A firm that hires out industrial robots needs a six-axis heavy payload arm on its own stand. Its customers run foundries, press shops and welding lines, and take a unit for months at a time. Each unit is moved often by forklift and gets knocks, dust and wet cleaning from people who don't own it.

The arm must reach work on every side of its stand, with no blind sector. Every site has different guarding. A barred sector of the swing must therefore be watched by two independent signals, and must be movable between hires. After a motor change or a collision, one fitter must be able to find the zero of every axis on site with hand tools. An overrun at full speed must not wreck the arm.

Motor power comes from the firm's existing drive cabinets.

The maker has fabrication, machining, gear cutting, moulding, painting and electronics shops, and buys from foundries, forges, toolmakers and the usual drive suppliers.

| Need | Target or limit |
|---|---|
| Volume | 1,200 a year |
| Payload | 210 kg, its centre of mass up to 300 mm ahead of the tool face and 150 mm off its axis |
| Reach, swing axis to wrist centre | 2,700 mm |
| Speed | at least 75°/s on the three main axes, 90°/s on the wrist axes |
| Mass with stand | at most 2,000 kg |
| Floor taken by the stand | at most 1.3 × 1.3 m |
| Handling | forklift, tines 100 × 45 mm |
| Supply | 600 V DC, 22 kW |
| Protection | IP65 |
| Tool face | ISO 9409-1-160-6-M10 |
| Works cost without cabinet | at most €32,000 |

---

**1. What 210 kg at 2.7 m asks of the joints**

I number the axes A1 (swing), A2 (shoulder), A3 (elbow) and A4 to A6 (wrist). The shoulder stands 350 mm out from A1. With a 1,250 mm link and a forearm of 1,100 mm along and 55 mm across, the reach is 350 + 1,250 + 1,101 = 2,701 mm. The tool face is 230 mm beyond the wrist centre, so the payload's mass can hang 530 mm beyond it.

Stretched level, the payload puts 210 × 9.81 × 2.88 = 5.9 kN m on A2. Link, forearm and wrist bring that to about 11 kN m.

| Axis | Needed at rest | Rated | Peak |
|---|---|---|---|
| A1 | none from weight | 6.3 kN m | 14 kN m |
| A2 | about 4 to 5 kN m, after balancing | 6.3 | 16 |
| A3 | about 4.3 | 5.5 | 11 |
| A4 | about 1.2 | 1.4 | 2.2 |
| A5 | about 1.2 | 1.3 | 2.2 |
| A6 | 0.31 | 0.75 | 1.3 |

A1 works against inertia, about 3,500 kg m² when stretched. Its peak torque reaches 1.5 rad/s in 3,500 × 1.5 / 14,000 = 0.4 s.

**2. Two motor types, and a counterbalance to make that possible**

The cost limit favours few kinds of expensive part. One 36 N m motor serves A1 to A3 and one 11 N m motor serves A4 to A6, so we buy 3,600 of each a year. Through a ratio of 209 the large motor gives 7.5 kN m before losses. That can't hold 11 kN m.

A larger motor and reducer on A2 would hold it, but would add a third motor type and keep it hot all day. I use a gas-loaded oil cylinder instead. At 150 bar its 60 mm piston and 30 mm rod pull 2,121 mm² × 15 MPa = 32 kN. On a lever of about 217 mm with the link level, that is 6.9 kN m. It pulls through the shoulder axis when the link is upright, where little help is needed.

The price is a side load. The cylinder stands outside the link and tilts A2's main bearings with about 10 kN m.

**3. Wrist motors behind the elbow**

Motors in the wrist would need no long shafts. But three of them weigh 35 kg, and moving them 1.45 m forward adds 0.5 kN m to both A2 and A3. It would also take cables through A4. I put them on the forearm's rear face and drive through three concentric shafts, 3 mm apart. The wrist then holds no wiring for a customer to damage.

Belts and mitre gears carry A5 and A6 across the fork. A4 has a belt of 24 to 36 teeth before its reducer.

**4. Reducers that are also the joints**

Bought cycloidal reducers carry each joint on their own main bearings, so most joints need only a bored seat and a face in the castings. A5 has a ball bearing on its far side as well. A1's bearings are good for 26 kN m of tilt, against an estimated 25 at A2's peak torque. A2's are good for 25, against about 24. Both margins are thin, and an overrun on A2 goes far beyond A1's (see Check).

**5. Iron near the floor, aluminium far out**

Base, column and link arm are ductile iron. At its waist the link sees about 10 MPa under full load, so stiffness sizes it. Aluminium there would bend more than twice as far. Forearm, wrist body and swing housing are A356, because their weight acts at long reach.

All six are sand castings. At 1,200 a year patterns pay, and cored boxes, with walls of 11 to 12 mm in column, link arm and forearm, replace many welded plates.

**6. More than a full turn, with a hard stop**

A fixed block and stop would take their own width out of the circle. Here a dog on a loose ring trails between buffers on the column and on the base, which allows ±182°. At speed the stretched arm brings ½ × 3,500 × 1.5² = 3.9 kJ, or about 4.4 kJ with the rotor. Two polyurethane buffers take it in series. The base's stands on a longer lever and feels only 262 / 326 = 0.8 of the push. If push grows evenly with crush, it takes 0.8² = 0.64 of what the column's takes when that is crushed to half its length. Buffers 80 mm long would take 2.3 × 1.64 = 3.8 kJ, which is too little. Ours are 100 mm long and take 2.85 × 1.64 = 4.7 kJ.

A2, A3 and A5 have buffers too. A3's gives way by 25 mm at a radius of 177 mm, or 8°, and begins 1° past the software limit. With that limit at 155° of fold, the wrist's belt cover would touch the link arm before the buffer is fully crushed. So the limit is 145°, and the crush ends at 154°. A4 and A6 have software limits only.

**7. Changing sites: sectors, zeros and lifting**

- Three aluminium rails make a ring round the column. Two cams on it trip a two-channel switch. The rails are tapped every 40°, so the barred sector moves in those steps.
- Each axis has a sprung pin over a notch. A dial gauge on the pin finds zero, without encoders at the joints.
- Two box-section pockets are screwed to the column. At 1,790 kg each side lifts about 8.8 kN, 92 mm from its bosses. That pulls each M16 screw with 8.8 × 92 / 27 / 2 = 15 kN, which is small for this size.
- The welded stand has a 1,080 mm deck under the 1,050 mm foot, and sixteen M20 floor anchors. Tilting over one corner with 25 kN m pulls about 25 / 0.99 / 4 = 6.3 kN on each anchor at the opposite corner. An A2 overrun, with 44 kN m, pulls 11 kN, and anchors and floor must be chosen for that.

**8. Cables that survive hire**

Both plugs from the cabinet meet at one gasketed box behind the base. Two 38 mm conduits lie folded in a trough inside the drum, and the folds roll as A1 turns. A harness follows the link's outer face and bows out behind the elbow. Tool lines have their own hose from the column to the forearm. It doesn't cross A1, so each site brings its supply to the column. How long the folds and bows last, and what knocks they bear, is still to be tested.

**Making**

- Castings: sand-cast, then machined on the faces, seats and threads.
- Pinions: 16MnCr5, turned, hobbed, case-hardened and ground at their seats.
- Shafts: C45, turned, and most of them ground at their seats. Stop blocks: tempered 42CrMo4, milled.
- Stand: sawn box section and laser-cut plate. The deck is faced after welding, so distortion doesn't reach the base.
- Sheet covers, lid and gauge brackets: laser-cut or milled S235. The wrist's round cover and belt cover: aluminium, turned and milled. Rails: extruded, rolled and tapped.
- Bought: motors, reducers, belts, mitre gears, bearings, seals, buffers, accumulators, switch and connectors.

**Assembly**

1. Weld, face and paint the stand.
2. Join base, stop ring, A1 reducer and column, with the hub screws from below, and bolt them to the stand.
3. Add the A1 motor, then the A2 reducer and motor.
4. Fit the link arm, then the forearm with its A3 reducer, then the A3 motor.
5. Build the wrist on a bench and bolt it on. Slide in the long shafts from the rear, outer first, with their belts and motors.
6. Pin and charge the counterbalance.
7. Fit fork pockets, box, harness and covers, fill with oil and set the zeros.

In service, the wrist belts are tensioned through a hatch in their cover, and the motor belts are checked through capped ports.

**Check**

| Target | Verdict |
|---|---|
| Payload and its offset | to be tested: the rated torques suffice, A5's most narrowly with 1.2 of 1.3 kN m, but A1's and A2's main bearings have only about 4% in hand, and the wrist reducers' tilt ratings must be confirmed |
| Reach | met, 2,701 mm |
| Speed | met: 84°/s or more on main axes, 100°/s or more on wrist axes |
| Full circle | met, ±182°; the site's tool supply must be led so that it follows the swing |
| Barred sector, two signals | met, in 40° steps; a sector that isn't 102° long needs other cams |
| Zeroing on site | to be tested; every axis has its pin and notch |
| Mass | met: budget 1,667 kg, pieces add up to about 1,790 kg, which leaves 210 of the 2,000 for oil, cables and hoses |
| Floor | met: 1,110 mm over deck and feet, about 1,155 mm with the box |
| Forklift | missed: on the far side the tines' way in isn't clear |
| 22 kW | to be tested: the main motors could draw 34 kW together, so drive settings, not written yet, must hold the average of all six to 22 kW; the firm has yet to confirm that its cabinets give each main motor 18 A (54 A peak) and each wrist motor 5.5 A (17 A peak) |
| IP65 | to be tested; motors and switch are ordered to it |
| Tool face | met: six M10 on a 160 mm circle, with a 10 mm pin hole |
| Overrun | missed on A2: its buffer brakes with up to 195 kN × 0.227 m = 44 kN m, which tilts A1's main bearings, good for 26, so A2 needs a longer, softer buffer or A1 stronger bearings; to be tested on A1, A3 and A5, and on A2 after that change: A1's buffers take 4.7 kJ against 4.4, which leaves only about 6% in hand, and at 100 mm long but 40 mm high they may bow sideways before they are half crushed, and then take less; A4 and A6 would turn on without striking the arm, but could tear a tool's lines, whose slack must be worked out |
| Cost | not costed; two motor types, bought reducers and sand castings serve it, but the sum against €32,000, and the shops' capacity for 1,200 a year, must be worked out before release |

Weak spots, and what must change:

- An overrun on A2 overloads A1's main bearings. A2's buffer must become longer and softer, so that it pushes with less than 26 / 0.227 = 115 kN, or A1 must get stronger bearings. Their sizes are still to be worked out.
- On the far side the harness rises just ahead of the fork pocket, and the counterbalance overhangs the way in from behind. Tine length and lifting pose need a trial. A tine could tear the harness or strike the charged cylinder, so this pocket must move outward until a tine clears both; its screws then carry more, and the truck needs a wider carriage. How far out it must stand, and what its bosses and the column's wall then bear, is still to be worked out.

The model that follows has none of this yet. No unit is released until it is redrawn and has passed the lift, the overruns and every other test that the table leaves open.

design.py (build123d, millimetres) builds the pieces and their assembly, and ends with product, the parts list, where each made piece names the folder of its shop programs. Its other words: bodies: what moves as one, the first standing still; joins: how the copies of a body hold; joints: a tree, each at 0 in the pose drawn; loops: pins that close a linkage; couples: gears, screws, belts and cables; followers: pushed along until they touch; springs: their two ends; cables: drawn only; order: each copy with the way it comes from, and how far; show: about six seconds of the product at work; stands: false if it is held, hung or bolted down; mounted: what a wall, door or bench holds; yearly: how many are made in a year; spec: the ratings, loads, sizes and flows of such a product; drives: what moves each axis; tools: tool points with their payload; tolerances: datums, sizes and fits that matter, by piece. Part 1 of 6:

FILE: design.py
"""Six-axis heavy payload robot arm, 210 kg at 2700 mm, on its pedestal.

Column, link arm, arm and wrist are drawn in the arm's plane: x to the rear, y up, z to the motor side."""

import math
from bisect import bisect
from functools import cache
from itertools import accumulate
from typing import NamedTuple

from build123d import *


class Holes(NamedTuple):
    """Equal holes that open toward `way`. kind: drill or thread (through); blind, tap or ream (blind); spot (flat floor); seat (a fit) or face (milled)."""
    kind: str
    way: tuple
    at: list
    d: float
    depth: float
    above: float = 0  # metal that stands over the mouth before it is cut
    cored: float = 0  # the opening that is there already
    pitch: float = 0  # of a fine thread
    lead: float = 0  # length of a 30 degree lead-in for an O-ring


class Turned(NamedTuple):
    """A round piece along z: (diameter, z where it ends) for each step outside and inside."""
    start: float
    outside: list
    inside: list = ()
    keys: list = ()  # (z of the middle, key)
    teeth: tuple = ()  # module, from, to
    edge: float = 0.5
    spline: tuple = ()  # teeth, from, to: in the bore at its start, or outside at its end


class Reducer(NamedTuple):
    """A cycloidal reducer: its case bears on z = 0, and its carrier's face stands at z = out."""
    flange_r: float
    flange_h: float
    body_r: float
    hub_r: float
    back: float
    out: float
    case_screws: tuple  # radius, count, thread
    hub_screws: tuple
    pins: int
    pin_r: float
    throw: float
    plate: float
    disc: float
    crank_d: float
    recess: float = 0
    module: float = 0
    wheel: int = 0
    buffer: float = 0  # length of its end stops' buffers
    buffer_h: float = 40
    buffer_angle: float = 0  # from a stop block's middle to its buffer's
    stops: tuple = ()  # a stop block lies under each of these screws and the one before
    dowels: tuple = ()  # of a stop block: diameter, and the angle of each from its middle
    bearing: tuple = ()  # inner and outer radius of heavy main bearings

    @property
    def crank_at(self):
        return self.module * (PINION_TEETH + self.wheel) / 2

    @property
    def recess_r(self):
        return math.ceil(self.crank_at + self.module * (self.wheel + 2) / 2 + 2)

    @property
    def stop_r(self):
        return self.body_r + 2 + BUFFER_W / 2

    @property
    def stop_reach(self):
        return math.ceil(math.hypot(self.stop_r + BUFFER_W / 2, self.buffer / 2)) + 1

    @property
    def stop_h(self):
        return self.buffer_h + 2

    @property
    def buffer_z(self):
        return self.stop_h - self.buffer_h / 2

    @property
    def stop_angles(self):
        return [360 * k / self.case_screws[1] for k in self.stops]

    @property
    def discs_at(self):
        return [-self.back + self.plate + 1 + k * (self.disc + 1) for k in range(3)]


class Motor(NamedTuple):
    """A servo motor: its flange bears on z = 0 and its body stands above."""
    side: float
    length: float
    flange: float
    spigot: float
    circle: float
    screw: int
    bore: float
    shaft: float
    stator: float
    rotor: float
    key: tuple
    seal: tuple = ()  # outside diameter and width of the shaft seal in its spigot, whose lip faces the reducer's oil


AFT, FORE, UP, DOWN, NEAR, FAR = (1, 0, 0), (-1, 0, 0), (0, 1, 0), (0, -1, 0), (0, 0, 1), (0, 0, -1)


def polar(r, angle, z=0):
    return r * math.cos(math.radians(angle)), r * math.sin(math.radians(angle)), z


def on(plane, *points):
    return [tuple(plane.from_local_coords(p)) for p in points]


def ring(plane, r, count, z=0, start=None):
    """Points evenly round a plane's origin, the first half a step from its x axis."""
    return on(plane, *[polar(r, 360 * k / count + (180 / count if start is None else start), z) for k in range(count)])


def turned_to(angle, *origin):
    return Plane(origin or (0, 0, 0), polar(1, angle), NEAR)


def wedge(x0, x1, angle, inset=0):
    """A trapezium along x whose sides lie `inset` inside the two rays at an angle to x."""
    halves = [(x, (x * math.sin(math.radians(angle)) - inset) / math.cos(math.radians(angle))) for x in (x0, x1)]
    return [*((x, -y) for x, y in halves), *halves[::-1]]


def hole_at(plane, kind, d, depth, **more):
    return Holes(kind, tuple(round(v, 9) for v in plane.z_dir), on(plane, (0, 0)), d, depth, **more)


# ---------------------------------------------------------------- axes
SHOULDER_OUT, SHOULDER_UP, LINK_LENGTH, FOREARM, ELBOW_UP, FLANGE_OUT = 350, 750, 1250, 1100, 55, 230
POSE = {"A1": 4, "A2": -137, "A3": 139, "A4": 0, "A5": 68, "A6": 0}
RANGE = {"A1": (-182, 182), "A2": (-146, 0), "A3": (-119, 145), "A4": (-350, 350), "A5": (-125, 125), "A6": (-350, 350)}
TRAVEL = {axis: [end - POSE[axis] for end in ends] for axis, ends in RANGE.items()}
OVERRUN = {"A1": 2, "A2": 2, "A3": 1, "A5": 1}  # degrees from a software limit to its buffer
# A4 and A6 have software limits only.
# A3's buffer is fully crushed 9 degrees past its folded limit; the wrist's belt cover clears the link arm up to 155.
ZERO_AT = {"A1": 0, "A2": -135, "A3": 120, "A4": 0, "A5": 0, "A6": 0}  # where an axis's gauge pin stands over its notch
LINK_ANGLE = 180 + POSE["A2"]

# ---------------------------------------------------------------- shop sizes and standard parts
STOCK, SPOT, DRAFT, SEAT_CHAMFER = 4, 2, 1.5, 0.5  # what is cut off a cast face, and off a spot on one
EDGE_BREAK = 0.3  # the chamfer on cut edges that a hand meets, where a piece isn't tumbled
RING_FIT, PRESS, TIGHT, SQUEEZE = 0.01, 0.02, 0.04, 0.3  # interference of inner rings (k5) and the keyed gears beside them; of other seats; of pins and bushes; of rubber
HUB_FIT, SLIP, SEAT_PLAY = 0.02, 0.04, 0.03  # clearance of slack taper bushes and of outer rings; of spigots; and the middle of H7 for seats over 180
PITCH = {3: 0.5, 4: 0.7, 5: 0.8, 6: 1, 8: 1.25, 10: 1.5, 12: 1.75, 16: 2, 20: 2.5, 24: 3}
CLEAR = {3: 3.4, 4: 4.5, 5: 5.5, 6: 6.6, 8: 9, 10: 11, 12: 13.5, 16: 17.5, 24: 26}
HEAD = {3: 5.5, 4: 7, 5: 8.5, 6: 10, 8: 13, 10: 16, 12: 18, 16: 24}  # ISO 4762
SOCKET = {3: 2.5, 4: 3, 5: 4, 6: 5, 8: 6, 10: 8, 12: 10, 16: 14}
# Keys: width, height, length, depth in the shaft. DIN 6885-1 A on shafts of 15, 19 to 22, and 28; the low form of DIN 6885-3 on those of 25 and on the thin drive tubes.
KEY, MOTOR_KEY, MAIN_KEY, LOW_KEY = (5, 5, 16, 3), (6, 6, 18, 3.5), (8, 7, 32, 4), (8, 5, 16, 3.1)
KEYS = {KEY: "Key", MOTOR_KEY: "Motor key", MAIN_KEY: "Main key", LOW_KEY: "Low key"}
SPLINE_MODULE, SPLINE_PLAY, SPLINE_LEAD = 0.8, 0.03, 1.6  # involute splines, greased; play a flank pair, and the cone that finds the way in
PLUG, PLUG_PITCH, PLUG_COLLAR, PLUG_LENGTH = 16, 1.5, 21, 12  # DIN 908
BEARINGS = {"6902": (15, 28, 7), "6005": (25, 47, 12), "61906": (30, 47, 9), "61907": (35, 55, 10), "61911": (55, 80, 13), "6013": (65, 100, 18), "GE40": (40, 62, 22)}
NEEDLES = {"HK1512": (15, 21, 12), "HK3012": (30, 37, 12)}
TRACK_FIT, NEEDLE_FIT = 0.005, 0.025  # a needles' track is ground to h6, and their circle lies so much over size once the cup is pressed in
CIRCLIPS = {5: (4.8, 0.7, 0.6, 1.1), 15: (14.3, 1.1, 1, 2.2), 25: (23.9, 1.3, 1.2, 3), 35: (33, 1.6, 1.5, 3.9), 55: (52, 2.15, 2, 5.4)}  # DIN 471: groove's diameter and width, ring's thickness and width
BORE_CLIPS = {55: (58, 2.15, 2, 5), 80: (83.5, 2.65, 2.5, 7)}  # DIN 472, likewise
LUG_T, LUG_MOUTH, TOOTH_WASHER = 1.7, (18, 0, 2.9), (6.4, 11, 0.8)  # an earth wire's ring terminal, and the washer that bites into the metal under it

# ---------------------------------------------------------------- end stops
# A buffer crushed to half its length takes 15 J a cm3 and pushes with 65 MPa. At full reach, load and speed, with the rotor and the weight's work during the crush:
#   A1 brings 4.4 kJ to two buffers in series: the column's takes 2.85 kJ with 130 kN, and the base's, on a longer lever, 1.84 kJ with 104 kN;
#   A2 brings 4.0 kJ to one of 4.4 kJ and 195 kN, and stops within 12.7 degrees;
#   A3 brings 1.4 kJ to one of 1.5 kJ and 130 kN;
#   A5 brings 0.37 kJ to one of 0.41 kJ and 100 kN, and stops within 5 degrees.
# A buffer's push passes outside its block's dowels, so these stand at the block's ends: the nearer one takes 101, 163 and 106 kN on A1, A2 and A3, 340 MPa in shear at most.
BUFFER_W, BUFFER_GRIP, LUG_W = 50, 8, 55
STOP_GRIP, STOP_SCREWS, DOWEL_OUT, DOWEL_SUNK, CASE_SUNK = 28, (-11, 11), 2, 25, 13  # the dowels stand so far outside the screws' circle
DOWEL_PLAY = 0.1  # in a stop block: its two dowels stand up to 0.04 off their distance
WRIST_BUFFER, WRIST_BUFFER_AT, WRIST_BUFFER_Z, WRIST_BUFFER_GRIP, WRIST_BUFFER_SCREWS = (70, 24, 18), 106, -95, 2, [(-15, 0), (15, 0)]
SWING_LUG_ANGLE, WRIST_CRUSH = 26, 5
OUTWARD = turned_to(90)  # stop blocks, ring and dog are drawn about their axis, and stand on its +y side


def stop_screws(g, plane):
    return on(plane, *[(g.case_screws[0], y) for y in STOP_SCREWS])


def stop_dowels(g, plane):
    return on(plane, *[polar(g.case_screws[0] + DOWEL_OUT, side * g.dowels[1]) for side in (-1, 1)])


def case_ring(plane, g):
    """A reducer's case screws are evenly spaced, but the two under a stop block stand close together, between its dowels."""
    points = ring(Plane.XY, *g.case_screws[:2])
    for k, angle in zip(g.stops, g.stop_angles):
        points[k - 1], points[k] = stop_screws(g, turned_to(angle))
    return on(plane, *points)


def beside_stops(g, points):
    """Those of a reducer's case screws that hold no stop block."""
    return [p for k, p in enumerate(points) if not {k, (k + 1) % len(points)} & set(g.stops)]


def buffer_seat(r, angle, z, back, side):
    """The back of a buffer that looks round an axis toward `side`, so far behind the ray at an angle."""
    along = Vector(polar(1, angle + 90 * side))
    return Plane(Vector(polar(r, angle, z)) - along * back, polar(1, angle), along)


# ---------------------------------------------------------------- gauges
# To zero an axis, a dial gauge pushes the pin of its cartridge down while a notch on the next link passes under it
GAUGE_THREAD, GAUGE_REACH, PIN_GAP = 12, 42, 1.5  # a reach is from the cartridge's collar to the notch
PIN_DROP, PIN_TRAVEL = 2.7, 4.2  # until the pin meets the notch's floor, and until its head would seat: the reach may be 1.5 off each way
GAUGE_SPOT = 26  # every cartridge and stud stands on a spot that is faced from its reducer's seat
NOTCH_D, NOTCH_DEEP, STUD_H, SHORT_STUD_H = 8, 0.2, 60, 36
LONG_REACH = 66  # A1's stud is a short one, which passes under the trunks where they rise to the column, and its pin is long
# ---------------------------------------------------------------- motors and reducers
PINION_TEETH, TOOTH_PLAY = 18, 0.1  # each gear is so much thinner: a pinion may stand 0.1 off its reducer's axis, and the two spigots allow 0.055, or 0.09 at their limits
MAIN_MOTOR = Motor(side=192, length=285, flange=16, spigot=180, circle=215, screw=12, bore=28, shaft=45, stator=160, rotor=104, key=MAIN_KEY, seal=(62, 7))
WRIST_MOTOR = Motor(side=152, length=188, flange=12, spigot=130, circle=165, screw=10, bore=19, shaft=30, stator=120, rotor=78, key=MOTOR_KEY)
MOTOR_SPIGOT, MOTOR_NOSE = 4, 6
A4_CENTRES, A5_CENTRES, MOTOR_FLOAT = 155.3, 156, 5  # these two motors are levered along their slotted flanges, 2.5 each way, to tension their belts
MAIN = Reducer(245, 40, 200, 172, back=45, out=95, case_screws=(218, 20, 12), hub_screws=(150, 16, 16), pins=52, pin_r=5, throw=2, plate=30, disc=22, crank_d=30, recess=28, module=1.5, wheel=72,
               buffer=100, buffer_h=60, buffer_angle=32, stops=(4, 9), dowels=(25, 13), bearing=(156, 192))
# A1 is tilted with 13 kN m at rest and 25 at A2's peak torque, so its bearings are 372 x 426 x 30.
# A2's also bear the counterbalance's pull, which passes far outside them: they are 312 x 384 x 28, good for 25 kN m.
SLEW = MAIN._replace(flange_r=275, body_r=235, hub_r=205, case_screws=(253, 24, 12), hub_screws=(176, 16, 16), pin_r=6, plate=32, buffer=100, buffer_h=40, buffer_angle=26, stops=(0,), dowels=(20, 10), bearing=(186, 213))
ELBOW = Reducer(184, 30, 150, 130, back=35, out=80, case_screws=(164, 16, 12), hub_screws=(117, 16, 12), pins=52, pin_r=4, throw=1.5, plate=20, disc=18, crank_d=24, recess=24, module=1.25, wheel=72,
                buffer=50, buffer_angle=26, stops=(8,), dowels=(20, 11.5))
ROLL = Reducer(122, 22, 105, 92, back=20, out=75, case_screws=(113, 20, 8), hub_screws=(62, 10, 10), pins=120, pin_r=1.5, throw=0.5, plate=20, disc=16, crank_d=50)
BEND = Reducer(123, 22, 105, 92, back=14, out=62, case_screws=(114, 16, 8), hub_screws=(81, 20, 8), pins=52, pin_r=3, throw=1.1, plate=14, disc=11, crank_d=15, recess=18, module=1, wheel=58)
TWIST = Reducer(102, 18, 85, 74, back=20, out=44, case_screws=(94, 20, 6), hub_screws=(65, 12, 8), pins=40, pin_r=3, throw=1.1, plate=11, disc=8, crank_d=12, recess=17, module=1, wheel=44)
MAIN_WALL, PILOT, HUB_FLOOR = 70, 4, 30  # motor face to reducer face; depth of a carrier's register; metal under its screws

# ---------------------------------------------------------------- pedestal
DECK_Z, DECK_SIDE, DECK_T, DECK_PLATE, STAND_TURN = 440, 1080, 23, 25, 41  # the deck is faced after welding; the feet are shimmed and grouted
DECK_WAY = 410  # for the A1 drain plug and hub screws
DECK_ISLAND = 520  # under the base's hollow, where the deck is held while it is faced
FRAME_SIDE, FRAME_OFF = 900, -90
UPPER_BEAM, LOWER_BEAM, LEG = (100, 100, 5), (120, 80, 5), (120, 120, 6)  # box sections: width, height, wall
UPPER_SIDE = FRAME_SIDE - 20
BEAM_EARTH = Holes("thread", DOWN, [(90, -LOWER_BEAM[0] / 2, 0)], 6, LOWER_BEAM[2] + 1)  # one takes the site's earth; in the other beams they vent the weld
PAD_T, CAP_SIDE, FOOT_SIDE, ANCHOR_PITCH, ANCHOR_D, PLATE_CORNER = 15, 200, 260, 200, 22, 5
FOOT_HOLES = [(0, 0), *((x * ANCHOR_PITCH / 2, y * ANCHOR_PITCH / 2) for x in (-1, 1) for y in (-1, 1))]  # the leg's vent and four M20 floor anchors
LEG_PITCH = FRAME_SIDE - CAP_SIDE
LEG_LENGTH = DECK_Z - DECK_T - UPPER_BEAM[1] - LOWER_BEAM[1] - 2 * PAD_T

# ---------------------------------------------------------------- base: z up, x to the rear
FOOT_R, FOOT_H, COLLAR_H, DRUM_R, DRUM_T, DRUM_TOP, BASE_TOP = 525, 90, 115, 457, 3, 308, 185
POCKET_AT, POCKET_W, POCKET_R, POCKET_FLOOR, NOTCH_AT, NOTCH_W, NOTCH_FLOOR = 460, 190, 25, 28, 482, 36, 40
BOLT_AT, BOLT_PITCH, FOOT_PIN = 488, 120, 20
BOX_AT, BOX_Z, BOX_LEDGE = 468, 115, 22
# Two trunks lie in a trough round the cone, one folded each way; each is clamped to the base and to the column, at these angles
TROUGH, LOOP_R, LOOP_START, LOOP_END, SIDES = 42, 410, 60, 50, (-1, 1)
CLAMP_FOOT, CLAMP_SCREWS = 6, [(-32, 0), (32, 0)]
BASE_CLAMPS = {side: turned_to(side * (LOOP_START + 90), *polar(LOOP_R, side * LOOP_START, TROUGH)) for side in SIDES}
BASE_EARTH = turned_to(50, *polar(LOOP_R, -40, TROUGH - 1))
# A1 makes more than a turn, so its buffers first take a dog along, on a ring round the base's hub, until that meets a buffer on the base
RING_BORE, RING_R, RING_Z, RING_T, RING_PLAY, RING_ANGLE = 436, 290, 165.5, 20, 1.2, 180 - POSE["A1"]  # 5.5 are free under the reducer's case, for the plate's 1.3 of tolerance and its bow from welding
DOG_ANGLE, DOG_H, LUG_AT, LUG_TOP = 18, 50, SLEW.stop_r + 64, 236
DOG = wedge(SLEW.body_r + 3, LUG_AT + 27, DOG_ANGLE, SLEW.buffer / 2)
RING_TRAVEL = RANGE["A1"][1] + OVERRUN["A1"] - 180 + SLEW.buffer_angle + DOG_ANGLE
LUG_ANGLES = {side: RING_ANGLE + side * (RING_TRAVEL + DOG_ANGLE) for side in (-1, 1)}
BASE_BUFFERS = [buffer_seat(LUG_AT, angle, BASE_TOP + SLEW.out - SLEW.flange_h - SLEW.buffer_z, SLEW.buffer / 2, -side) for side, angle in LUG_ANGLES.items()]
A1_STUD = Plane(polar(LUG_AT - 10, LUG_ANGLES[-1] - 12, LUG_TOP - SPOT))
BASE_OUTSIDE = [(0, -STOCK), (FOOT_R, -STOCK), (FOOT_R - 1, 24), (472, FOOT_H + STOCK), (DRUM_R + STOCK, FOOT_H + STOCK), (DRUM_R + STOCK - 1, COLLAR_H), (442, COLLAR_H),
                (439, TROUGH + 8), (431, TROUGH), (392, TROUGH), (246, RING_Z - 6), (245, RING_Z + STOCK), (RING_BORE / 2 + STOCK, RING_Z + STOCK), (RING_BORE / 2 + STOCK - 1, BASE_TOP + PILOT), (0, BASE_TOP + PILOT)]
BASE_HOLLOW = [(0, -30), (440, -30), (440, -STOCK), (428, 10), (404, 10), (229, 136), (198, 136), (194, BASE_TOP - HUB_FLOOR - 2), (0, BASE_TOP - HUB_FLOOR - 2)]  # a cone carries the hub, which 13 kN m tilt by 0.2 mrad; its wall thickens all the way to the hub, which feeds it
FOOT_BOLTS = [tuple(Vector(BOLT_AT, side * BOLT_PITCH / 2).rotate(Axis.Z, 45 + 90 * k))[:2] for k in range(4) for side in (-1, 1)]
BOX_PLANE = Plane((BOX_AT, 0, BOX_Z), UP, AFT)
BOX_W, BOX_H, BOX_DEEP, BOX_WALL, BOX_FLOOR, BOX_R, LID_T, GASKET_T = 440, 176, 130, 12, 8, 30, 6, 1.5
SEALED = GASKET_T - SQUEEZE
LID_Z = BOX_DEEP + SEALED
BOX_SCREWS = [(x, -55) for x in (-100, 0, 100)]
BOX_WAYS, WAY_THREAD, WAY_REACH, WAY_SOCKET = {-1: (-115, 30), 1: (-35, 30)}, 50, 40, 22  # the trunks' glands: how far they stand out behind, and the depth of their sockets
POWER_LEAD, SIGNAL_LEAD = 12, 8
LEAD_HOLES = {POWER_LEAD: ring(Plane.XY, 8, 3, start=-90), SIGNAL_LEAD: ring(Plane.XY, 13, 3, start=90)}  # in a gland's rubber insert
EARTH_WAY, BOX_EARTH, SMALL_WAY, WAY_PITCH = (-180, 30), (-170, -30), 12, 1.5
BOX_DRAIN = Plane((0, SPOT + 1 - BOX_H / 2, BOX_DEEP - 28), AFT, DOWN)
SCREW_SEALS = {6: (6.7, 11, 1), 8: (8.7, 14, 1)}  # bonded seals under the heads of the screws that pass the box's walls
LID_SCREWS = [(x, y) for x in (-180, 0, 180) for y in (-82, 82)]
BOARD_W, BOARD_H, BOARD_T, BOARD_AT, STANDOFF = 180, 110, 1.6, (108, 11), 10
BOARD_HOLES = [(x, y) for x in (-85, 0, 85) for y in (-50, 50)]
RESOLVER_SOCKETS, BUS_SOCKET = [(x, y) for y in (47, -47) for x in (-75, -34, 10)], (64, 47)  # JST XH, at pin 1
POWER_SOCKET, DATA_SOCKET, EARTH_AT = (-100, 0), (110, 0), (0, -25)
POWER_WINDOW, DATA_HOLE = ((POWER_SOCKET[0] - 50, POWER_SOCKET[0] + 50), (-16, 16), 4), 24
POWER_SCREWS, DATA_SCREWS = [(x, y) for x in (-65, 65) for y in (-16, 16)], [(x, y) for x in (-14, 14) for y in (-14, 14)]
SWITCH_AT = (-150, BOX_H / 2 - 4, 50)
SWITCH_PLANE = Plane(SWITCH_AT, (SWITCH_AT[0], 0, BOX_AT + SWITCH_AT[2]), UP)  # its x points away from A1
SWITCH_SCREWS = [(0, -26), (0, 26)]
SWITCH_PAD, SWITCH_LEAD = SWITCH_PLANE.offset(-SEALED), 11
POWER_FOOT, DATA_FOOT, SWITCH_FOOT, FOOT_CORNER = (142, 44), (38, 38), (32, 66), 4
DRUM_SCREWS, DRUM_SCREW_Z, DRUM_HOLE, DRUM_ARC = (-75, -25, 25, 75), 103, 7.5, 179.6
DRUM_WAYS = [(math.degrees(math.asin(x / DRUM_R)), BOX_Z + y, d) for (x, y), d in zip((*BOX_WAYS.values(), EARTH_WAY), (62, 62, 20))]  # angle, height, diameter
DRUM_EARTH_WAY = Plane(polar(DRUM_R - 0.2, *DRUM_WAYS[-1][:2]), z_dir=polar(1, DRUM_WAYS[-1][0]))
BASE_CUTS = {
    "sole": Holes("face", FAR, [(0, 0, 0)], 2 * FOOT_R + 6, 0, STOCK, 860),
    "hub spots": Holes("spot", FAR, ring(Plane.XY, *SLEW.hub_screws[:2], BASE_TOP - HUB_FLOOR), 26, 0, 2),
    "ledge": Holes("face", NEAR, [(0, 0, FOOT_H)], 960, 0, COLLAR_H - FOOT_H, -2 * DRUM_R),
    "register": Holes("seat", NEAR, [(0, 0, BASE_TOP + PILOT)], 2 * SLEW.hub_r + SEAT_PLAY, PILOT),
    "ring seat": Holes("face", NEAR, [(0, 0, RING_Z)], RING_BORE + 64, 0, BASE_TOP + PILOT - RING_Z, -RING_BORE),
    "earth spot": hole_at(BASE_EARTH, "spot", 38, 0, above=3),
    "hub": Holes("drill", NEAR, ring(Plane.XY, *SLEW.hub_screws[:2], BASE_TOP), CLEAR[16], HUB_FLOOR),
    "drain spot": Holes("spot", FAR, [(0, 0, BASE_TOP - HUB_FLOOR)], 26, 0, 2),
    "drain": Holes("thread", FAR, [(0, 0, BASE_TOP - HUB_FLOOR)], PLUG, HUB_FLOOR, pitch=PLUG_PITCH),
    "bolts": Holes("drill", NEAR, [(*p, POCKET_FLOOR) for p in FOOT_BOLTS], CLEAR[24], POCKET_FLOOR),
    "pins": Holes("drill", NEAR, ring(Plane.XY, BOLT_AT, 4, POCKET_FLOOR), FOOT_PIN + 0.5, POCKET_FLOOR),
    "earth": hole_at(BASE_EARTH, "tap", 6, 11),
    "clamp": Holes("tap", NEAR, [p for c in BASE_CLAMPS.values() for p in on(c, *CLAMP_SCREWS)], 6, 12),
    "stud spot": hole_at(A1_STUD, "spot", 16, 0, above=SPOT),
    "notch stud": hole_at(A1_STUD, "tap", 6, 11),
    "box": Holes("tap", AFT, on(BOX_PLANE, *BOX_SCREWS), 8, 15),
}
WEEP_HOLES = Holes("drill", NEAR, ring(Plane.XY, LOOP_R + 6, 4, TROUGH, 20), 7, TROUGH - 8)  # they drain the trough, and hold the casting on the gantry
BASE_BUFFER_TAPS = [hole_at(seat, "tap", 6, 14, above=1) for seat in BASE_BUFFERS]
DRUM_HOLES = [Holes("thread", polar(1, a), [polar(DRUM_R, a, DRUM_SCREW_Z)], 6, 17) for half in (0, 180) for a in (half + b for b in DRUM_SCREWS)]
DECK_HOLDS = Holes("drill", NEAR, ring(Plane.XY, 320, 4, DECK_PLATE), 7, DECK_PLATE + 3)
DECK_CUTS = {
    "bolts": Holes("thread", NEAR, [tuple(Vector(*p, DECK_T).rotate(Axis.Z, -45)) for p in FOOT_BOLTS], 24, DECK_T),
    "pins": Holes("ream", NEAR, [(x, 0, DECK_T) for x in (-BOLT_AT, BOLT_AT)], FOOT_PIN, DECK_T + 2),
}

# ---------------------------------------------------------------- rotating column
PLATE_R, PLATE_Y, PLATE_TOP, LAND_R, BARREL_R, COLUMN_WALL = 490, 316, 332, 440, 248, 11
A1_RING_R = SLEW.flange_r + 2
A1_FACE = Plane((0, BASE_TOP + SLEW.out, 0), Vector(AFT).rotate(Axis.Y, -POSE["A1"]), DOWN)
A2_FACE = Plane((-SHOULDER_OUT, SHOULDER_UP, -25), polar(1, LINK_ANGLE), FAR)
A1_MOTOR = Plane(A1_FACE.offset(-MAIN_WALL).origin, AFT, UP)
A2_MOTOR = Plane(A2_FACE.offset(-MAIN_WALL).origin, AFT, NEAR)
# The shell's outline at each z, from the barrel's front over the top and the tail; it runs out under the plate.
COLUMN_SHELL = {
    0: [(-602, 750), (-528, 928), (-350, 1002), (-150, 938), (65, 805), (300, 705), (485, 628), (536, 520), (425, 360), (300, 250), (0, 230), (-250, 280), (-385, 435), (-536, 578)],
    90: [(-596, 750), (-523, 923), (-350, 995), (-155, 928), (55, 792), (285, 692), (460, 618), (510, 515), (410, 362), (290, 255), (0, 235), (-240, 285), (-368, 440), (-524, 585)],
    180: [(-584, 752), (-514, 914), (-352, 981), (-170, 905), (25, 765), (245, 668), (410, 602), (460, 505), (375, 365), (265, 262), (0, 242), (-220, 292), (-335, 448), (-506, 595)],
    250: [(-564, 755), (-500, 900), (-355, 958), (-195, 877), (-20, 730), (185, 637), (335, 576), (385, 492), (320, 370), (230, 272), (0, 252), (-190, 302), (-290, 458), (-482, 610)],
    310: [(-470, 735), (-435, 820), (-345, 860), (-215, 805), (-70, 685), (115, 600), (245, 548), (290, 480), (250, 378), (180, 290), (0, 268), (-145, 318), (-225, 468), (-390, 618)],
    350: [(-290, 660), (-280, 690), (-250, 700), (-190, 670), (-100, 610), (50, 555), (150, 515), (185, 468), (165, 400), (115, 340), (0, 320), (-85, 365), (-150, 485), (-250, 600)],
}
COLUMN_FLANK = {  # the far side
    0: [(-330, 430), (-250, 480), (-148, 580), (-55, 745), (65, 780), (300, 690), (470, 615), (510, 520), (410, 360), (290, 255), (0, 240), (-240, 290)],
    -100: [(-290, 412), (-220, 460), (-128, 548), (-40, 690), (70, 725), (292, 662), (452, 600), (492, 515), (392, 363), (278, 262), (0, 247), (-218, 295)],
    -190: [(-200, 380), (-150, 420), (-85, 485), (-10, 570), (85, 600), (275, 595), (410, 568), (450, 505), (345, 368), (250, 275), (0, 260), (-170, 302)],
}
RECESS = [(-375, 935), (-485, 897), (-543, 785), (-512, 668), (-415, 600), (-295, 586), (-188, 608), (-138, 678), (-180, 798), (-268, 900)]
WELL_X, WELL_HALF, WELL_FROM, WELL_CORNER = (-108, 290), 135, 520, 85  # the A1 motor's well
TAIL, TAIL_R, TAIL_TOP, PIN_FACE = (470, 555), 54, -120, -290
PIN_D, PIN_SEAT, PIN_GROOVE, PIN_GROOVE_AT = 50, 80, 42, 66.5  # a set screw in its groove keeps each pin of the counterbalance in
NOSE_LUG = [(-585, 850), (-640, 822), (-646, 798), (-590, 765)]
GAUGE_LUG = [(-200, 930), (-340, 975), (-340, 1005), (-118, 1005), (-112, 900)]  # a level rib runs from the barrel's crown to the A2 gauge
A2_GAUGE_R = 298
A2_GAUGE = Plane(Vector(-SHOULDER_OUT, SHOULDER_UP) + polar(A2_GAUGE_R, 180 + ZERO_AT["A2"], 32))
FORK_TUBE, FORK_LENGTH, FORK_X, FORK_Y, FORK_FACE, FORK_PLATE_T = (160, 100, 6), 430, 38, 550, 390, 12
FORK_SCREWS, FORK_SCREW_Y, FORK_BOSS_R = (-140, 140), 462, 27
FORK_PLATE = (-190, 190), (-32, FORK_Y - FORK_SCREW_Y + 30), 10  # x, y, corner
RAIL_W, RAIL_H, RAIL_GROOVE, RAIL_ARC, RAIL_SEAM, RAIL_SCREWS = 18, 84, 7, 119.6, -132, (-45, 0, 45)
RAIL_MIDDLES = [RAIL_SEAM + 60 + 120 * k for k in range(3)]
RAIL_GROOVE_DEEP, TRACKS = 5, [PLATE_Y - RAIL_H * k // 3 for k in (1, 2)]
# Both tracks carry a cam as long as the barred sector, here A1 under -86 and over 172. It presses 3.5, and the switch trips at 1.5
TRIP_AT, TRIP_ARC, TRIP_RISE, PLUNGER_GAP, PLUNGER_LENGTH, PLUNGER_TRAVEL = 121, 102, 6, 2.5, 25, 5.5
TRIP_EDGES, TRIP_RAMP, TRIP_TOE = (-8, 17), 2, 1  # a cam's edges, from its track; the angle that each ramp takes, and the height at which it begins
TRIP_SCREWS, TRIP_SCREW_Z = (-40, 0, 40), 11  # three M5 beside the plunger's path hold each cam; the rails are tapped at this pitch all round
STRIP_T, STRIP_W, STRIP_ARC, STRIP_AT, STRIP_SCREWS = 15, 36, 76, -90, (-18, 18)  # the A2 cam strip, on the reducer's flange; its cams and switch are an option that isn't fitted
PLATE_PLANE = Plane((0, PLATE_TOP, 0), AFT, UP)
A1_GAUGE = Plane(PLATE_PLANE.location * A1_STUD.offset(SHORT_STUD_H + LONG_REACH - PLATE_TOP).location)
A1_FLAT_R = 50  # the flat under A1's cartridge runs out in the radius of its disc cutter
BIG_HOSE, TOOL_HOSE, HARNESS, TRUNK = 84, 56, 44, 38
PLATE_CLAMP_R, PLATE_CLAMP_ANGLES = 466, (38, -50, -88, -168)
PLATE_CLAMPS = [Plane(PLATE_PLANE.location * Pos(polar(PLATE_CLAMP_R, a)) * Rot(0, 0, a - 90)) for a in PLATE_CLAMP_ANGLES]
TRUNK_CLAMPS = {side: Plane(PLATE_PLANE.location * Pos(polar(LOOP_R, side * LOOP_END, PLATE_Y - PLATE_TOP)) * Rot(0, 0, side * (LOOP_END - 90)) * Rot(180, 0, 0)) for side in SIDES}
SHOULDER_CLAMP = Plane(PLATE_PLANE.location * Rot(0, 0, 80) * Pos(PLATE_CLAMP_R, 0) * Rot(0, 0, 90))  # where the harness's loop to the link arm begins
RISER, RISER_D, RISER_WALL, FLANK_WAY = (323, 50), 80, PLATE_TOP - PLATE_Y, (288, 468)  # cable ways through plate and flank
COLUMN_CUTS = {
    "A1 face": Holes("face", DOWN, on(A1_FACE, (0, 0)), 2 * A1_RING_R + 24, 0, STOCK, 2 * SLEW.body_r - 10),
    "A1 seat": Holes("seat", DOWN, on(A1_FACE, (0, 0)), 2 * SLEW.body_r + SEAT_PLAY, SLEW.back + 3, 0, 2 * SLEW.body_r - 2 * STOCK),
    "A1 spigot": Holes("seat", DOWN, on(A1_MOTOR, (0, 0, -22)), MAIN_MOTOR.spigot, 36, 0, MAIN_MOTOR.spigot - 2 * STOCK),
    "A1 case": Holes("tap", DOWN, case_ring(A1_FACE, SLEW), 12, 25),
    "A1 motor": Holes("thread", DOWN, ring(A1_MOTOR, MAIN_MOTOR.circle / 2, 4, -22), 12, 22),
    "A1 filler": Holes("thread", DOWN, on(A1_MOTOR, (0, 114, -22)), 10, 22, pitch=1),
    "rails": Holes("drill", DOWN, on(PLATE_PLANE, *[polar(PLATE_R - RAIL_W / 2, middle + a, PLATE_Y - PLATE_TOP) for middle in RAIL_MIDDLES for a in RAIL_SCREWS]), CLEAR[6], PLATE_TOP - PLATE_Y),
    "clamps": Holes("thread", DOWN, [p for c in (*PLATE_CLAMPS, SHOULDER_CLAMP) for p in on(c.offset(PLATE_Y - PLATE_TOP), *CLAMP_SCREWS)], 6, PLATE_TOP - PLATE_Y),
    "trunk clamp": Holes("thread", DOWN, [p for c in TRUNK_CLAMPS.values() for p in on(c, *CLAMP_SCREWS)], 6, PLATE_TOP - PLATE_Y + 2),
    "A2 face": Holes("face", FAR, on(A2_FACE, (0, 0)), 2 * BARREL_R + 4, 0, STOCK, 390),
    "A2 seat": Holes("seat", FAR, on(A2_FACE, (0, 0)), 2 * MAIN.body_r + SEAT_PLAY, MAIN.back + 3, 0, 2 * MAIN.body_r - 2 * STOCK),
    "A2 spigot": Holes("seat", FAR, on(A2_MOTOR, (0, 0, -22)), MAIN_MOTOR.spigot, 28, 0, MAIN_MOTOR.spigot - 2 * STOCK),
    "A2 case": Holes("tap", FAR, case_ring(A2_FACE, MAIN), 12, 25),
    "A2 motor": Holes("thread", FAR, ring(A2_MOTOR, MAIN_MOTOR.circle / 2, 4, -22), 12, 22),
    "tail face": Holes("face", FAR, [(*TAIL, PIN_FACE)], 2 * TAIL_R, 0, STOCK),
    "tail": Holes("seat", FAR, [(*TAIL, PIN_FACE)], PIN_D, PIN_SEAT, 0, 36),
    "pin screw": hole_at(Plane((*TAIL, PIN_FACE + PIN_GROOVE_AT), z_dir=AFT).offset(TAIL_R - 5), "thread", 10, TAIL_R - 5 - PIN_GROOVE / 2),
    "far fork": Holes("tap", FAR, [(FORK_X + x, FORK_SCREW_Y, -FORK_FACE) for x in FORK_SCREWS], 16, 27),
    "near fork": Holes("tap", NEAR, [(FORK_X + x, FORK_SCREW_Y, FORK_FACE) for x in FORK_SCREWS], 16, 27),
    "A2 gauge spot": hole_at(A2_GAUGE, "spot", GAUGE_SPOT, 0, above=SPOT),
    "A1 gauge": hole_at(A1_GAUGE, "thread", GAUGE_THREAD, A1_GAUGE.origin.Y - PLATE_Y),
    "A2 gauge": hole_at(A2_GAUGE, "thread", GAUGE_THREAD, A2_GAUGE.origin.Z),
}
MOTOR_SEAT_D = 262  # faced from behind, through the spigot's bore

# ---------------------------------------------------------------- link arm: x from A2 to A3
LINK_MID, LINK_WALL, LINK_FOOT_R, LINK_HEAD_R = -250, 11, 208, 186
LINK_FOOT = A2_FACE.origin.Z - MAIN.out
A3_FACE = Plane((FOREARM, ELBOW_UP, -125), polar(1, 180 - POSE["A3"]), FAR)
LINK_HEAD, HEAD_FACE = A3_FACE.origin.Z - ELBOW.out, -360
LINK_ROWS = [(-30, -184, 188, -276, -132, 5), (100, -194, 228, -281, -133, 4.5), (220, -178, 234, -292, -136, 4), (370, -148, 208, -308, -146, 3.6), (560, -141, 178, -326, -164, 3.4),
             (810, -146, 160, -343, -190, 3.4), (1050, -153, 160, -348, -208, 4), (1230, -166, 168, -346, -214, 5)]  # x, y from and to, z from and to, fullness
FOOT_OPENING, HEAD_OPENING, COVER_LAP, COVER_T = 168, 132, 22, 3  # radii
CORE_HOLE, CORE_HOLE_D = (815, 0, -193), 45
LINK_LUG = [(1075, -120), (1050, -200), (1066, -244), (1104, -284), (1146, -256), (1190, -140)]
TOOLING_LUG = [(20, -180), (30, -250), (110, -250), (120, -160)]
LUG_HOLES = Holes("drill", NEAR, [(x, y, LINK_MID + 22) for x, y in ((50, -230), (90, -230), (1085, -232), (1125, -242))], 7, 46)
BALANCE_LEVER = 225
BALANCE_ANGLE = math.degrees(math.atan2(TAIL[1] - SHOULDER_UP, TAIL[0] + SHOULDER_OUT))
EAR, EAR_R = polar(BALANCE_LEVER, BALANCE_ANGLE - 90)[:2], 46  # in line with the tail when the link is upright
LINK_PADS, LINK_PAD_R = [(430, -322), (900, -352)], 66
HOSE_CLAMPS = [Plane((x, -30, z), AFT, FAR) for x, z in LINK_PADS]
HARNESS_CLAMPS = [Plane((x, 37, z), AFT, FAR) for x, z in LINK_PADS]


def cover_screws(opening, centre=(0, 0, 0)):
    return ring(Plane(centre), opening + COVER_LAP / 2, 6 if opening > 100 else 4)


def stop_lug(axis, g, x, first, last):
    """The outline of the lug that stands between the places where stop blocks are at the two software limits."""
    return on(turned_to((first + last) / 2, x, 0, 0), *wedge(g.body_r + 3, g.body_r + LUG_W, (last - first) / 2 - OVERRUN[axis] - g.buffer_angle, g.buffer / 2))


FOOT_LUG = stop_lug("A2", MAIN, 0, -MAIN.stop_angles[0] - TRAVEL["A2"][0], 360 - MAIN.stop_angles[1] - TRAVEL["A2"][1])
HEAD_LUG = stop_lug("A3", ELBOW, LINK_LENGTH, ELBOW.stop_angles[0] + TRAVEL["A3"][1], 360 + ELBOW.stop_angles[0] + TRAVEL["A3"][0])
FOOT_LUG_TOP, HEAD_LUG_TOP = A2_FACE.origin.Z - MAIN.flange_h - 3, A3_FACE.origin.Z - ELBOW.flange_h - 3
LUG_WEB, LUG_BED = wedge(MAIN.body_r - 16, MAIN.body_r + 12, 13), ((150, 278), (-105, 135), (-161, LINK_FOOT))  # they tie the foot's lug to the hub, and thicken the wall under it
A2_STUD = Plane((A2_GAUGE_R, 0, A2_GAUGE.origin.Z - GAUGE_REACH - STUD_H))
A3_EAR = turned_to(ELBOW.stop_angles[0] + ZERO_AT["A3"] - POSE["A3"], LINK_LENGTH, 0, A3_FACE.origin.Z - ELBOW.flange_h - ELBOW.buffer_z)  # A3's notch is in its stop block
A3_GAUGE = Plane(A3_EAR.origin, NEAR, A3_EAR.x_dir).offset(ELBOW.stop_reach + GAUGE_REACH)
A3_GAUGE_FLAT = (-15, 20), (-20, 20), (0, 2 * SPOT)  # milled across the ear, in one set-up with the reducer's register
LINK_EARTH = Plane((LINK_PADS[0][0] + 52, 6, LINK_PADS[0][1]), UP, FAR)
LINK_PLUGS = [(x, y, z - HUB_FLOOR) for x, z, g in ((0, LINK_FOOT, MAIN), (LINK_LENGTH, LINK_HEAD, ELBOW)) for y in (0, 15 - g.recess_r)]  # to fill and to drain
LINK_CUTS = {
    "foot face": Holes("face", NEAR, [(0, 0, LINK_FOOT + PILOT)], 2 * MAIN.body_r + 3, 0, STOCK),
    "foot register": Holes("seat", NEAR, [(0, 0, LINK_FOOT + PILOT)], 2 * MAIN.hub_r + SEAT_PLAY, PILOT),
    "head face": Holes("face", NEAR, [(LINK_LENGTH, 0, LINK_HEAD + PILOT)], 2 * ELBOW.body_r + 3, 0, STOCK),
    "head register": Holes("seat", NEAR, [(LINK_LENGTH, 0, LINK_HEAD + PILOT)], 2 * ELBOW.hub_r + SEAT_PLAY, PILOT),
    "core hole": Holes("face", NEAR, [CORE_HOLE], CORE_HOLE_D, 12, 5, CORE_HOLE_D - 6),
    "foot": Holes("drill", NEAR, ring(Plane.XY, *MAIN.hub_screws[:2], LINK_FOOT), CLEAR[16], HUB_FLOOR + 2),
    "head": Holes("drill", NEAR, ring(Plane((LINK_LENGTH, 0, 0)), *ELBOW.hub_screws[:2], LINK_HEAD), CLEAR[12], HUB_FLOOR + 2),
    "stud spot": hole_at(A2_STUD, "spot", 32, 0, above=2),
    "notch stud": hole_at(A2_STUD, "tap", 6, 11),
    "gauge": hole_at(A3_GAUGE, "thread", GAUGE_THREAD, 30),
    "foot rim": Holes("face", FAR, [(0, 0, PIN_FACE)], 2 * FOOT_OPENING + 64, 0, STOCK + 2, 2 * FOOT_OPENING - 4),
    "ear face": Holes("face", FAR, [(*EAR, PIN_FACE)], 2 * EAR_R + 4, 0, STOCK),
    "ear": Holes("seat", FAR, [(*EAR, PIN_FACE)], PIN_D, PIN_SEAT, 0, PIN_D - 2 * STOCK),
    "pin screw": hole_at(Plane((*EAR, PIN_FACE + PIN_GROOVE_AT), z_dir=EAR).offset(EAR_R), "thread", 10, EAR_R - PIN_GROOVE / 2),
    "head rim": Holes("face", FAR, [(LINK_LENGTH, 0, HEAD_FACE)], 2 * HEAD_OPENING + 64, 0, STOCK, 2 * HEAD_OPENING - 4),
    "pads": Holes("face", FAR, [(x, 0, z) for x, z in LINK_PADS], 2 * LINK_PAD_R + 8, 0, STOCK),
    "foot spots": Holes("spot", FAR, ring(Plane.XY, *MAIN.hub_screws[:2], LINK_FOOT - HUB_FLOOR), 26, 0, 2),
    "head spots": Holes("spot", FAR, ring(Plane((LINK_LENGTH, 0, 0)), *ELBOW.hub_screws[:2], LINK_HEAD - HUB_FLOOR), 20, 0, 2),
    "plug spots": Holes("spot", FAR, LINK_PLUGS, 26, 0, 2),
    "plugs": Holes("thread", FAR, LINK_PLUGS, PLUG, HUB_FLOOR, pitch=PLUG_PITCH),
    "foot cover": Holes("tap", FAR, cover_screws(FOOT_OPENING, (0, 0, PIN_FACE)), 6, 11),
    "head cover": Holes("tap", FAR, cover_screws(HEAD_OPENING, (LINK_LENGTH, 0, HEAD_FACE)), 6, 11),
    "clamps": Holes("thread", FAR, [p for c in HOSE_CLAMPS + HARNESS_CLAMPS for p in on(c, *CLAMP_SCREWS)], 6, 26),
    "earth": hole_at(LINK_EARTH, "thread", 6, 26),
}

# ---------------------------------------------------------------- arm: the origin is the wrist's centre
ARM_NOSE, ARM_REAR, ARM_WALL, REAR_WALL, ELBOW_R = 425, 1352, 12, 26, 184
A4_FACE = Plane((ARM_NOSE, 0, 0), UP, FORE)
A3_MOTOR = Plane((FOREARM, ELBOW_UP, 135), AFT, NEAR)
REAR_MOTORS = {axis: Plane((ARM_REAR, y, 0), NEAR, AFT) for axis, y in (("A4", A4_CENTRES), ("A6", 0), ("A5", -A5_CENTRES))}
ARM_TUBE = [(122, ARM_NOSE - STOCK), (124, 650), (127, 900), (122, 1100), (100, 1240), (70, 1320)]  # radius, x
ARM_FAN = [(740, -90, 90, -60, 60, 3), (880, -148, 150, -80, 80, 3.5), (1050, -186, 205, -90, 90, 5), (1200, -224, 246, -93, 93, 6), (1290, -248, 260, -94, 94, 7), (1365, -264, 262, -94, 94, 8)]
ELBOW_BOSS = [(0, STOCK), (ELBOW_R - 4, STOCK), (ELBOW_R, -125), (ELBOW_R - 12, -165), (ELBOW_R - 60, -200), (0, -200)]
ELBOW_ROOM = [(0, STOCK), (ELBOW_R - 4 - ARM_WALL, STOCK), (ELBOW_R - ARM_WALL, -123), (ELBOW_R - 22, -158), (ELBOW_R - 64, ARM_WALL - 200), (0, ARM_WALL - 200)]  # it leaves an even wall
BULKHEAD, TUBE_BEARING, NOSE_WALL, ROLL_SEAL = (1225, 1251), 1231, (484, 498), (50, 72, 8)  # the wall and its seal close the A4 reducer's room
TUBE_CLIP = TUBE_BEARING + BEARINGS["61911"][2]
BELT_PORTS = [(1280, 185, -92), (1298, -105, -92)]  # to look at the motors' belts and measure their tension
HATCH, HATCH_R, HATCH_Z = (714, 5), 40, 128
LINE_POSTS, POST_Z, POST_H, BAR_W, BAR_T = [(728, -102), (846, -48)], 122, 66, 22, 6
BAR_SPAN = math.dist(*LINE_POSTS)
LINE_BAR = (-16, BAR_SPAN + 16), (-BAR_W / 2, BAR_W / 2), 3  # x, y, corner
ARM_HOSE_CLAMP = Plane((722, 138, 0), (0.6, 0, 0.8), UP)
ARM_HARNESS_CLAMP, CLAMP_POST = Plane((944, 150, 98), polar(1, 14), NEAR), (80, 36)
HOLDER, HOLDER_SCREWS = (66, 28, 10), [(-24, 0), (24, 0)]
ARM_FILLER = Plane((470, -52, 118), AFT, NEAR)
A4_STUD = Plane((345.6, 0, -148), UP, AFT)  # on the end of the wrist's belt case
A4_GAUGE = A4_STUD.offset(STUD_H + GAUGE_REACH)
PILLOW, PILLOW_SCREWS = (84, 18, 36), [(-34, 0), (34, 0)]  # the block that holds A4's gauge
PILLOW_PAD = Plane((A4_GAUGE.origin.X - PILLOW[1] / 2, 0, A3_FACE.origin.Z), UP, FAR)

ARM_CUTS = {
    "A3 face": Holes("face", FAR, on(A3_FACE, (0, 0)), 2 * ELBOW_R + 2, 0, STOCK, 290),
    "A3 seat": Holes("seat", FAR, on(A3_FACE, (0, 0)), 2 * ELBOW.body_r + SEAT_PLAY, ELBOW.back + 3, 0, 2 * ELBOW.body_r - 2 * STOCK),
    "seal": Holes("seat", FAR, on(A3_FACE, (0, 0, -ELBOW.back - 3)), 47, 8),
    "pinion": Holes("drill", FAR, on(A3_FACE, (0, 0, -ELBOW.back - 11)), 38, 8),
    "A3 case": Holes("tap", FAR, case_ring(A3_FACE, ELBOW), 12, 26),
    "motor pad": Holes("face", NEAR, on(A3_MOTOR, (0, 0)), 284, 0, STOCK, 170),
    "A3 spigot": Holes("seat", NEAR, on(A3_MOTOR, (0, 0)), MAIN_MOTOR.spigot, 6, 0, MAIN_MOTOR.spigot - 2 * STOCK),
    "A3 motor": Holes("tap", NEAR, ring(A3_MOTOR, MAIN_MOTOR.circle / 2, 4), 12, 22),
    "hatch face": Holes("face", NEAR, [(*HATCH, HATCH_Z)], 2 * HATCH_R + 60, 0, STOCK, 2 * HATCH_R - 4),
    "hatch": Holes("tap", NEAR, cover_screws(HATCH_R, (*HATCH, HATCH_Z)), 6, 11),
    "post spots": Holes("spot", NEAR, [(*p, POST_Z) for p in LINE_POSTS], 26, 0, STOCK),
    "posts": Holes("tap", NEAR, [(*p, POST_Z) for p in LINE_POSTS], 8, 13),
    "clamp pad": Holes("face", NEAR, on(ARM_HARNESS_CLAMP, (0, 0)), 86, 0, STOCK),
    "harness clamp": Holes("tap", NEAR, on(ARM_HARNESS_CLAMP, *CLAMP_SCREWS), 6, 12),
    "filler spot": Holes("spot", NEAR, on(ARM_FILLER, (0, 0)), 38, 0, STOCK),
    "filler": hole_at(ARM_FILLER, "thread", PLUG, 44, pitch=PLUG_PITCH),
    "drain": Holes("thread", DOWN, [(ARM_FILLER.origin.X, -122, 0)], PLUG, 27, 1, pitch=PLUG_PITCH),
    "gauge pad": Holes("face", FAR, on(PILLOW_PAD, (0, 0)), PILLOW[0] + 12, 0, STOCK),
    "gauge block": Holes("tap", FAR, on(PILLOW_PAD, *PILLOW_SCREWS), 5, 12),
    "belt ports": Holes("face", FAR, BELT_PORTS, CORE_HOLE_D, 16, 3),
    "nose": Holes("face", FORE, on(A4_FACE, (0, 0)), 250, 0, STOCK, 186),
    "A4 seat": Holes("seat", FORE, on(A4_FACE, (0, 0)), 2 * ROLL.body_r - 10 + SEAT_PLAY, ROLL.back + 2, 0, 2 * ROLL.body_r - 10 - 2 * STOCK),
    "A4 case": Holes("tap", FORE, ring(A4_FACE, *ROLL.case_screws[:2]), 8, 15),
    "A4 seal": Holes("seat", FORE, [(NOSE_WALL[0], 0, 0)], ROLL_SEAL[1], ROLL_SEAL[2] + 1, 0, ROLL_SEAL[1] - 2 * STOCK),
    "rear bores": Holes("seat", AFT, [p for axis in ("A4", "A5") for p in on(REAR_MOTORS[axis], (0, 0))], WRIST_MOTOR.spigot + MOTOR_FLOAT, REAR_WALL + 1, 0, 120),
    "plate seat": Holes("seat", AFT, on(REAR_MOTORS["A6"], (0, 0)), WRIST_MOTOR.spigot, REAR_WALL - 2, 0, 120),
    "bulkhead": Holes("seat", AFT, [(BULKHEAD[1], 0, 0)], BEARINGS["61911"][1], BULKHEAD[1] - TUBE_BEARING, 0, BEARINGS["61911"][1] - 2 * STOCK),
    "rear motors": Holes("thread", AFT, [p for m in REAR_MOTORS.values() for p in ring(m, WRIST_MOTOR.circle / 2, 4)], 10, REAR_WALL),
    "top pad": Holes("face", UP, on(ARM_HOSE_CLAMP, (0, 0)), 104, 0, STOCK + 4),
    "hose clamp": Holes("tap", UP, on(ARM_HOSE_CLAMP, *CLAMP_SCREWS), 6, 12),
}

# ---------------------------------------------------------------- wrist
WRIST_ROOT, ROOT_R = ARM_NOSE - ROLL.out, 107
WRIST_ROWS = [(0, -90, 90, -126, 154, 8), (140, -94, 94, -124, 152, 6), (240, -96, 96, -112, 126, 2.7), (335, -98, 98, -98, 98, 2)]
WRIST_POCKETS = [((167, 225), (-24, 24), (30, 112)), ((196, 235), (-52, 52), (30, 88)), ((203, 256), (45, 62), (-92, -10)), ((203, 256), (-62, -45), (-92, -10)),
                 ((151, 166), (-14, 14), (-88, -24)), ((156, 185), (-13, 13), (-44, -25)), ((300, 320), (-36, 36), (-70, -30))]  # x, y and z of the pockets that keep the walls even
A5_FACE = Plane((0, 0, 70), polar(1, -POSE["A5"]), NEAR)
A6_FACE = Plane((-164, 0, 0), UP, FORE)
CHEEK_IN, CHEEK_OUT, CHEEK_R, FAR_CHEEK, FAR_BOSS, THROAT = A5_FACE.origin.Z + BEND.out, 160, 98, -108, -84, 128
CHEEK_RAW, CHEEK_PAD_R = CHEEK_IN - 1, 104  # round the pad that is faced for the carrier, the cheek is cast clear of the A5 notch stud
HAUNCH_R, HAUNCH_Z = (126, 166), 108  # a cone joins the cheek to the throat, outside the stud's path and above the swing housing's nose
CASE_RIM, CASE_FLOOR, CASE_R, CASE_END_R, CASE_WALL, BELT_COVER_T = -180, -120, 72, 64, 13, 12
CASE_ROOM = [(CASE_R - CASE_WALL, CASE_RIM - STOCK - 2), (CASE_R - CASE_WALL, CASE_RIM + 14), (CHEEK_R - 19, CASE_FLOOR - 12), (CHEEK_R - 19, CASE_FLOOR)]  # radius round the pivot, and z: behind the rim the room widens with the outside
CROSS_A6, CROSS_A5, SLEEVE_AT = 208, 280, 104
SLEEVE_SCREWS, SLEEVE_FLATS = [polar(40, a)[:2] for a in (60, 120, 240, 300)], 70
SLEEVES = {name: Plane((x, 0, 0), AFT, FAR) for name, x in (("pivot", 0), ("A6", CROSS_A6), ("A5", CROSS_A5))}
SWING_SLEEVE = Plane((0, 0, 0), UP, FORE)
CASE_SCREWS = [*[polar(CASE_R - CASE_WALL / 2, a)[:2] for a in (-88, -145, 145, 88)], *[(CROSS_A5 + x, y) for x, y, _ in (polar(CASE_END_R - CASE_WALL / 2, a) for a in (88, 0, -88))],
               *[(x, side * (CASE_R - CASE_WALL / 2 - (CASE_R - CASE_END_R) * x / CROSS_A5)) for x in (70, 190) for side in (1, -1)]]
CASE_DOWELS = [(-CASE_R + CASE_WALL / 2, 0), (226, 59)]
MITRE_MODULE, MITRE_TEETH, MITRE_FACE, MITRE_FRONT, MITRE_BACK, MITRE_HUB, BACKLASH = 3, 20, 12, 24, 51, 36, 0.06
SHIM = 1  # a ring between each mitre gear and its bearing's inner ring, chosen to set the backlash
ROD_WALL = CROSS_A6 - MITRE_BACK - 1  # the cast wall behind the A6 rod's mitre gear stands back from its bearing's face
MITRE_R, MITRE_BORES = MITRE_MODULE * MITRE_TEETH / 2, (25, 15)
MITRE_CONE = MITRE_R * math.sqrt(2)
MITRE_TOE = 1 - MITRE_FACE / MITRE_CONE
BELT_PITCH, BELT_W, BELT_BACK, BELT_LAND, PULLEY_W = 8, 20, 1.5, 0.7, 25  # HTD 8M
BELT_TOOTH = [(2.6, 0), (2.2, 1.6), (1, 3.1)]
A6_BELT_Z, A5_BELT_Z, A4_BELT_X, A5_BELT_X = 120, 150, 1254, 1292  # where the pulleys begin
BELTS = {"A4 motor belt": (36, 24, A4_CENTRES, 69), "A5 motor belt": (24, 24, A5_CENTRES, 63), "A6 wrist belt": (22, 22, CROSS_A6, 75), "A5 wrist belt": (22, 22, CROSS_A5, 93)}
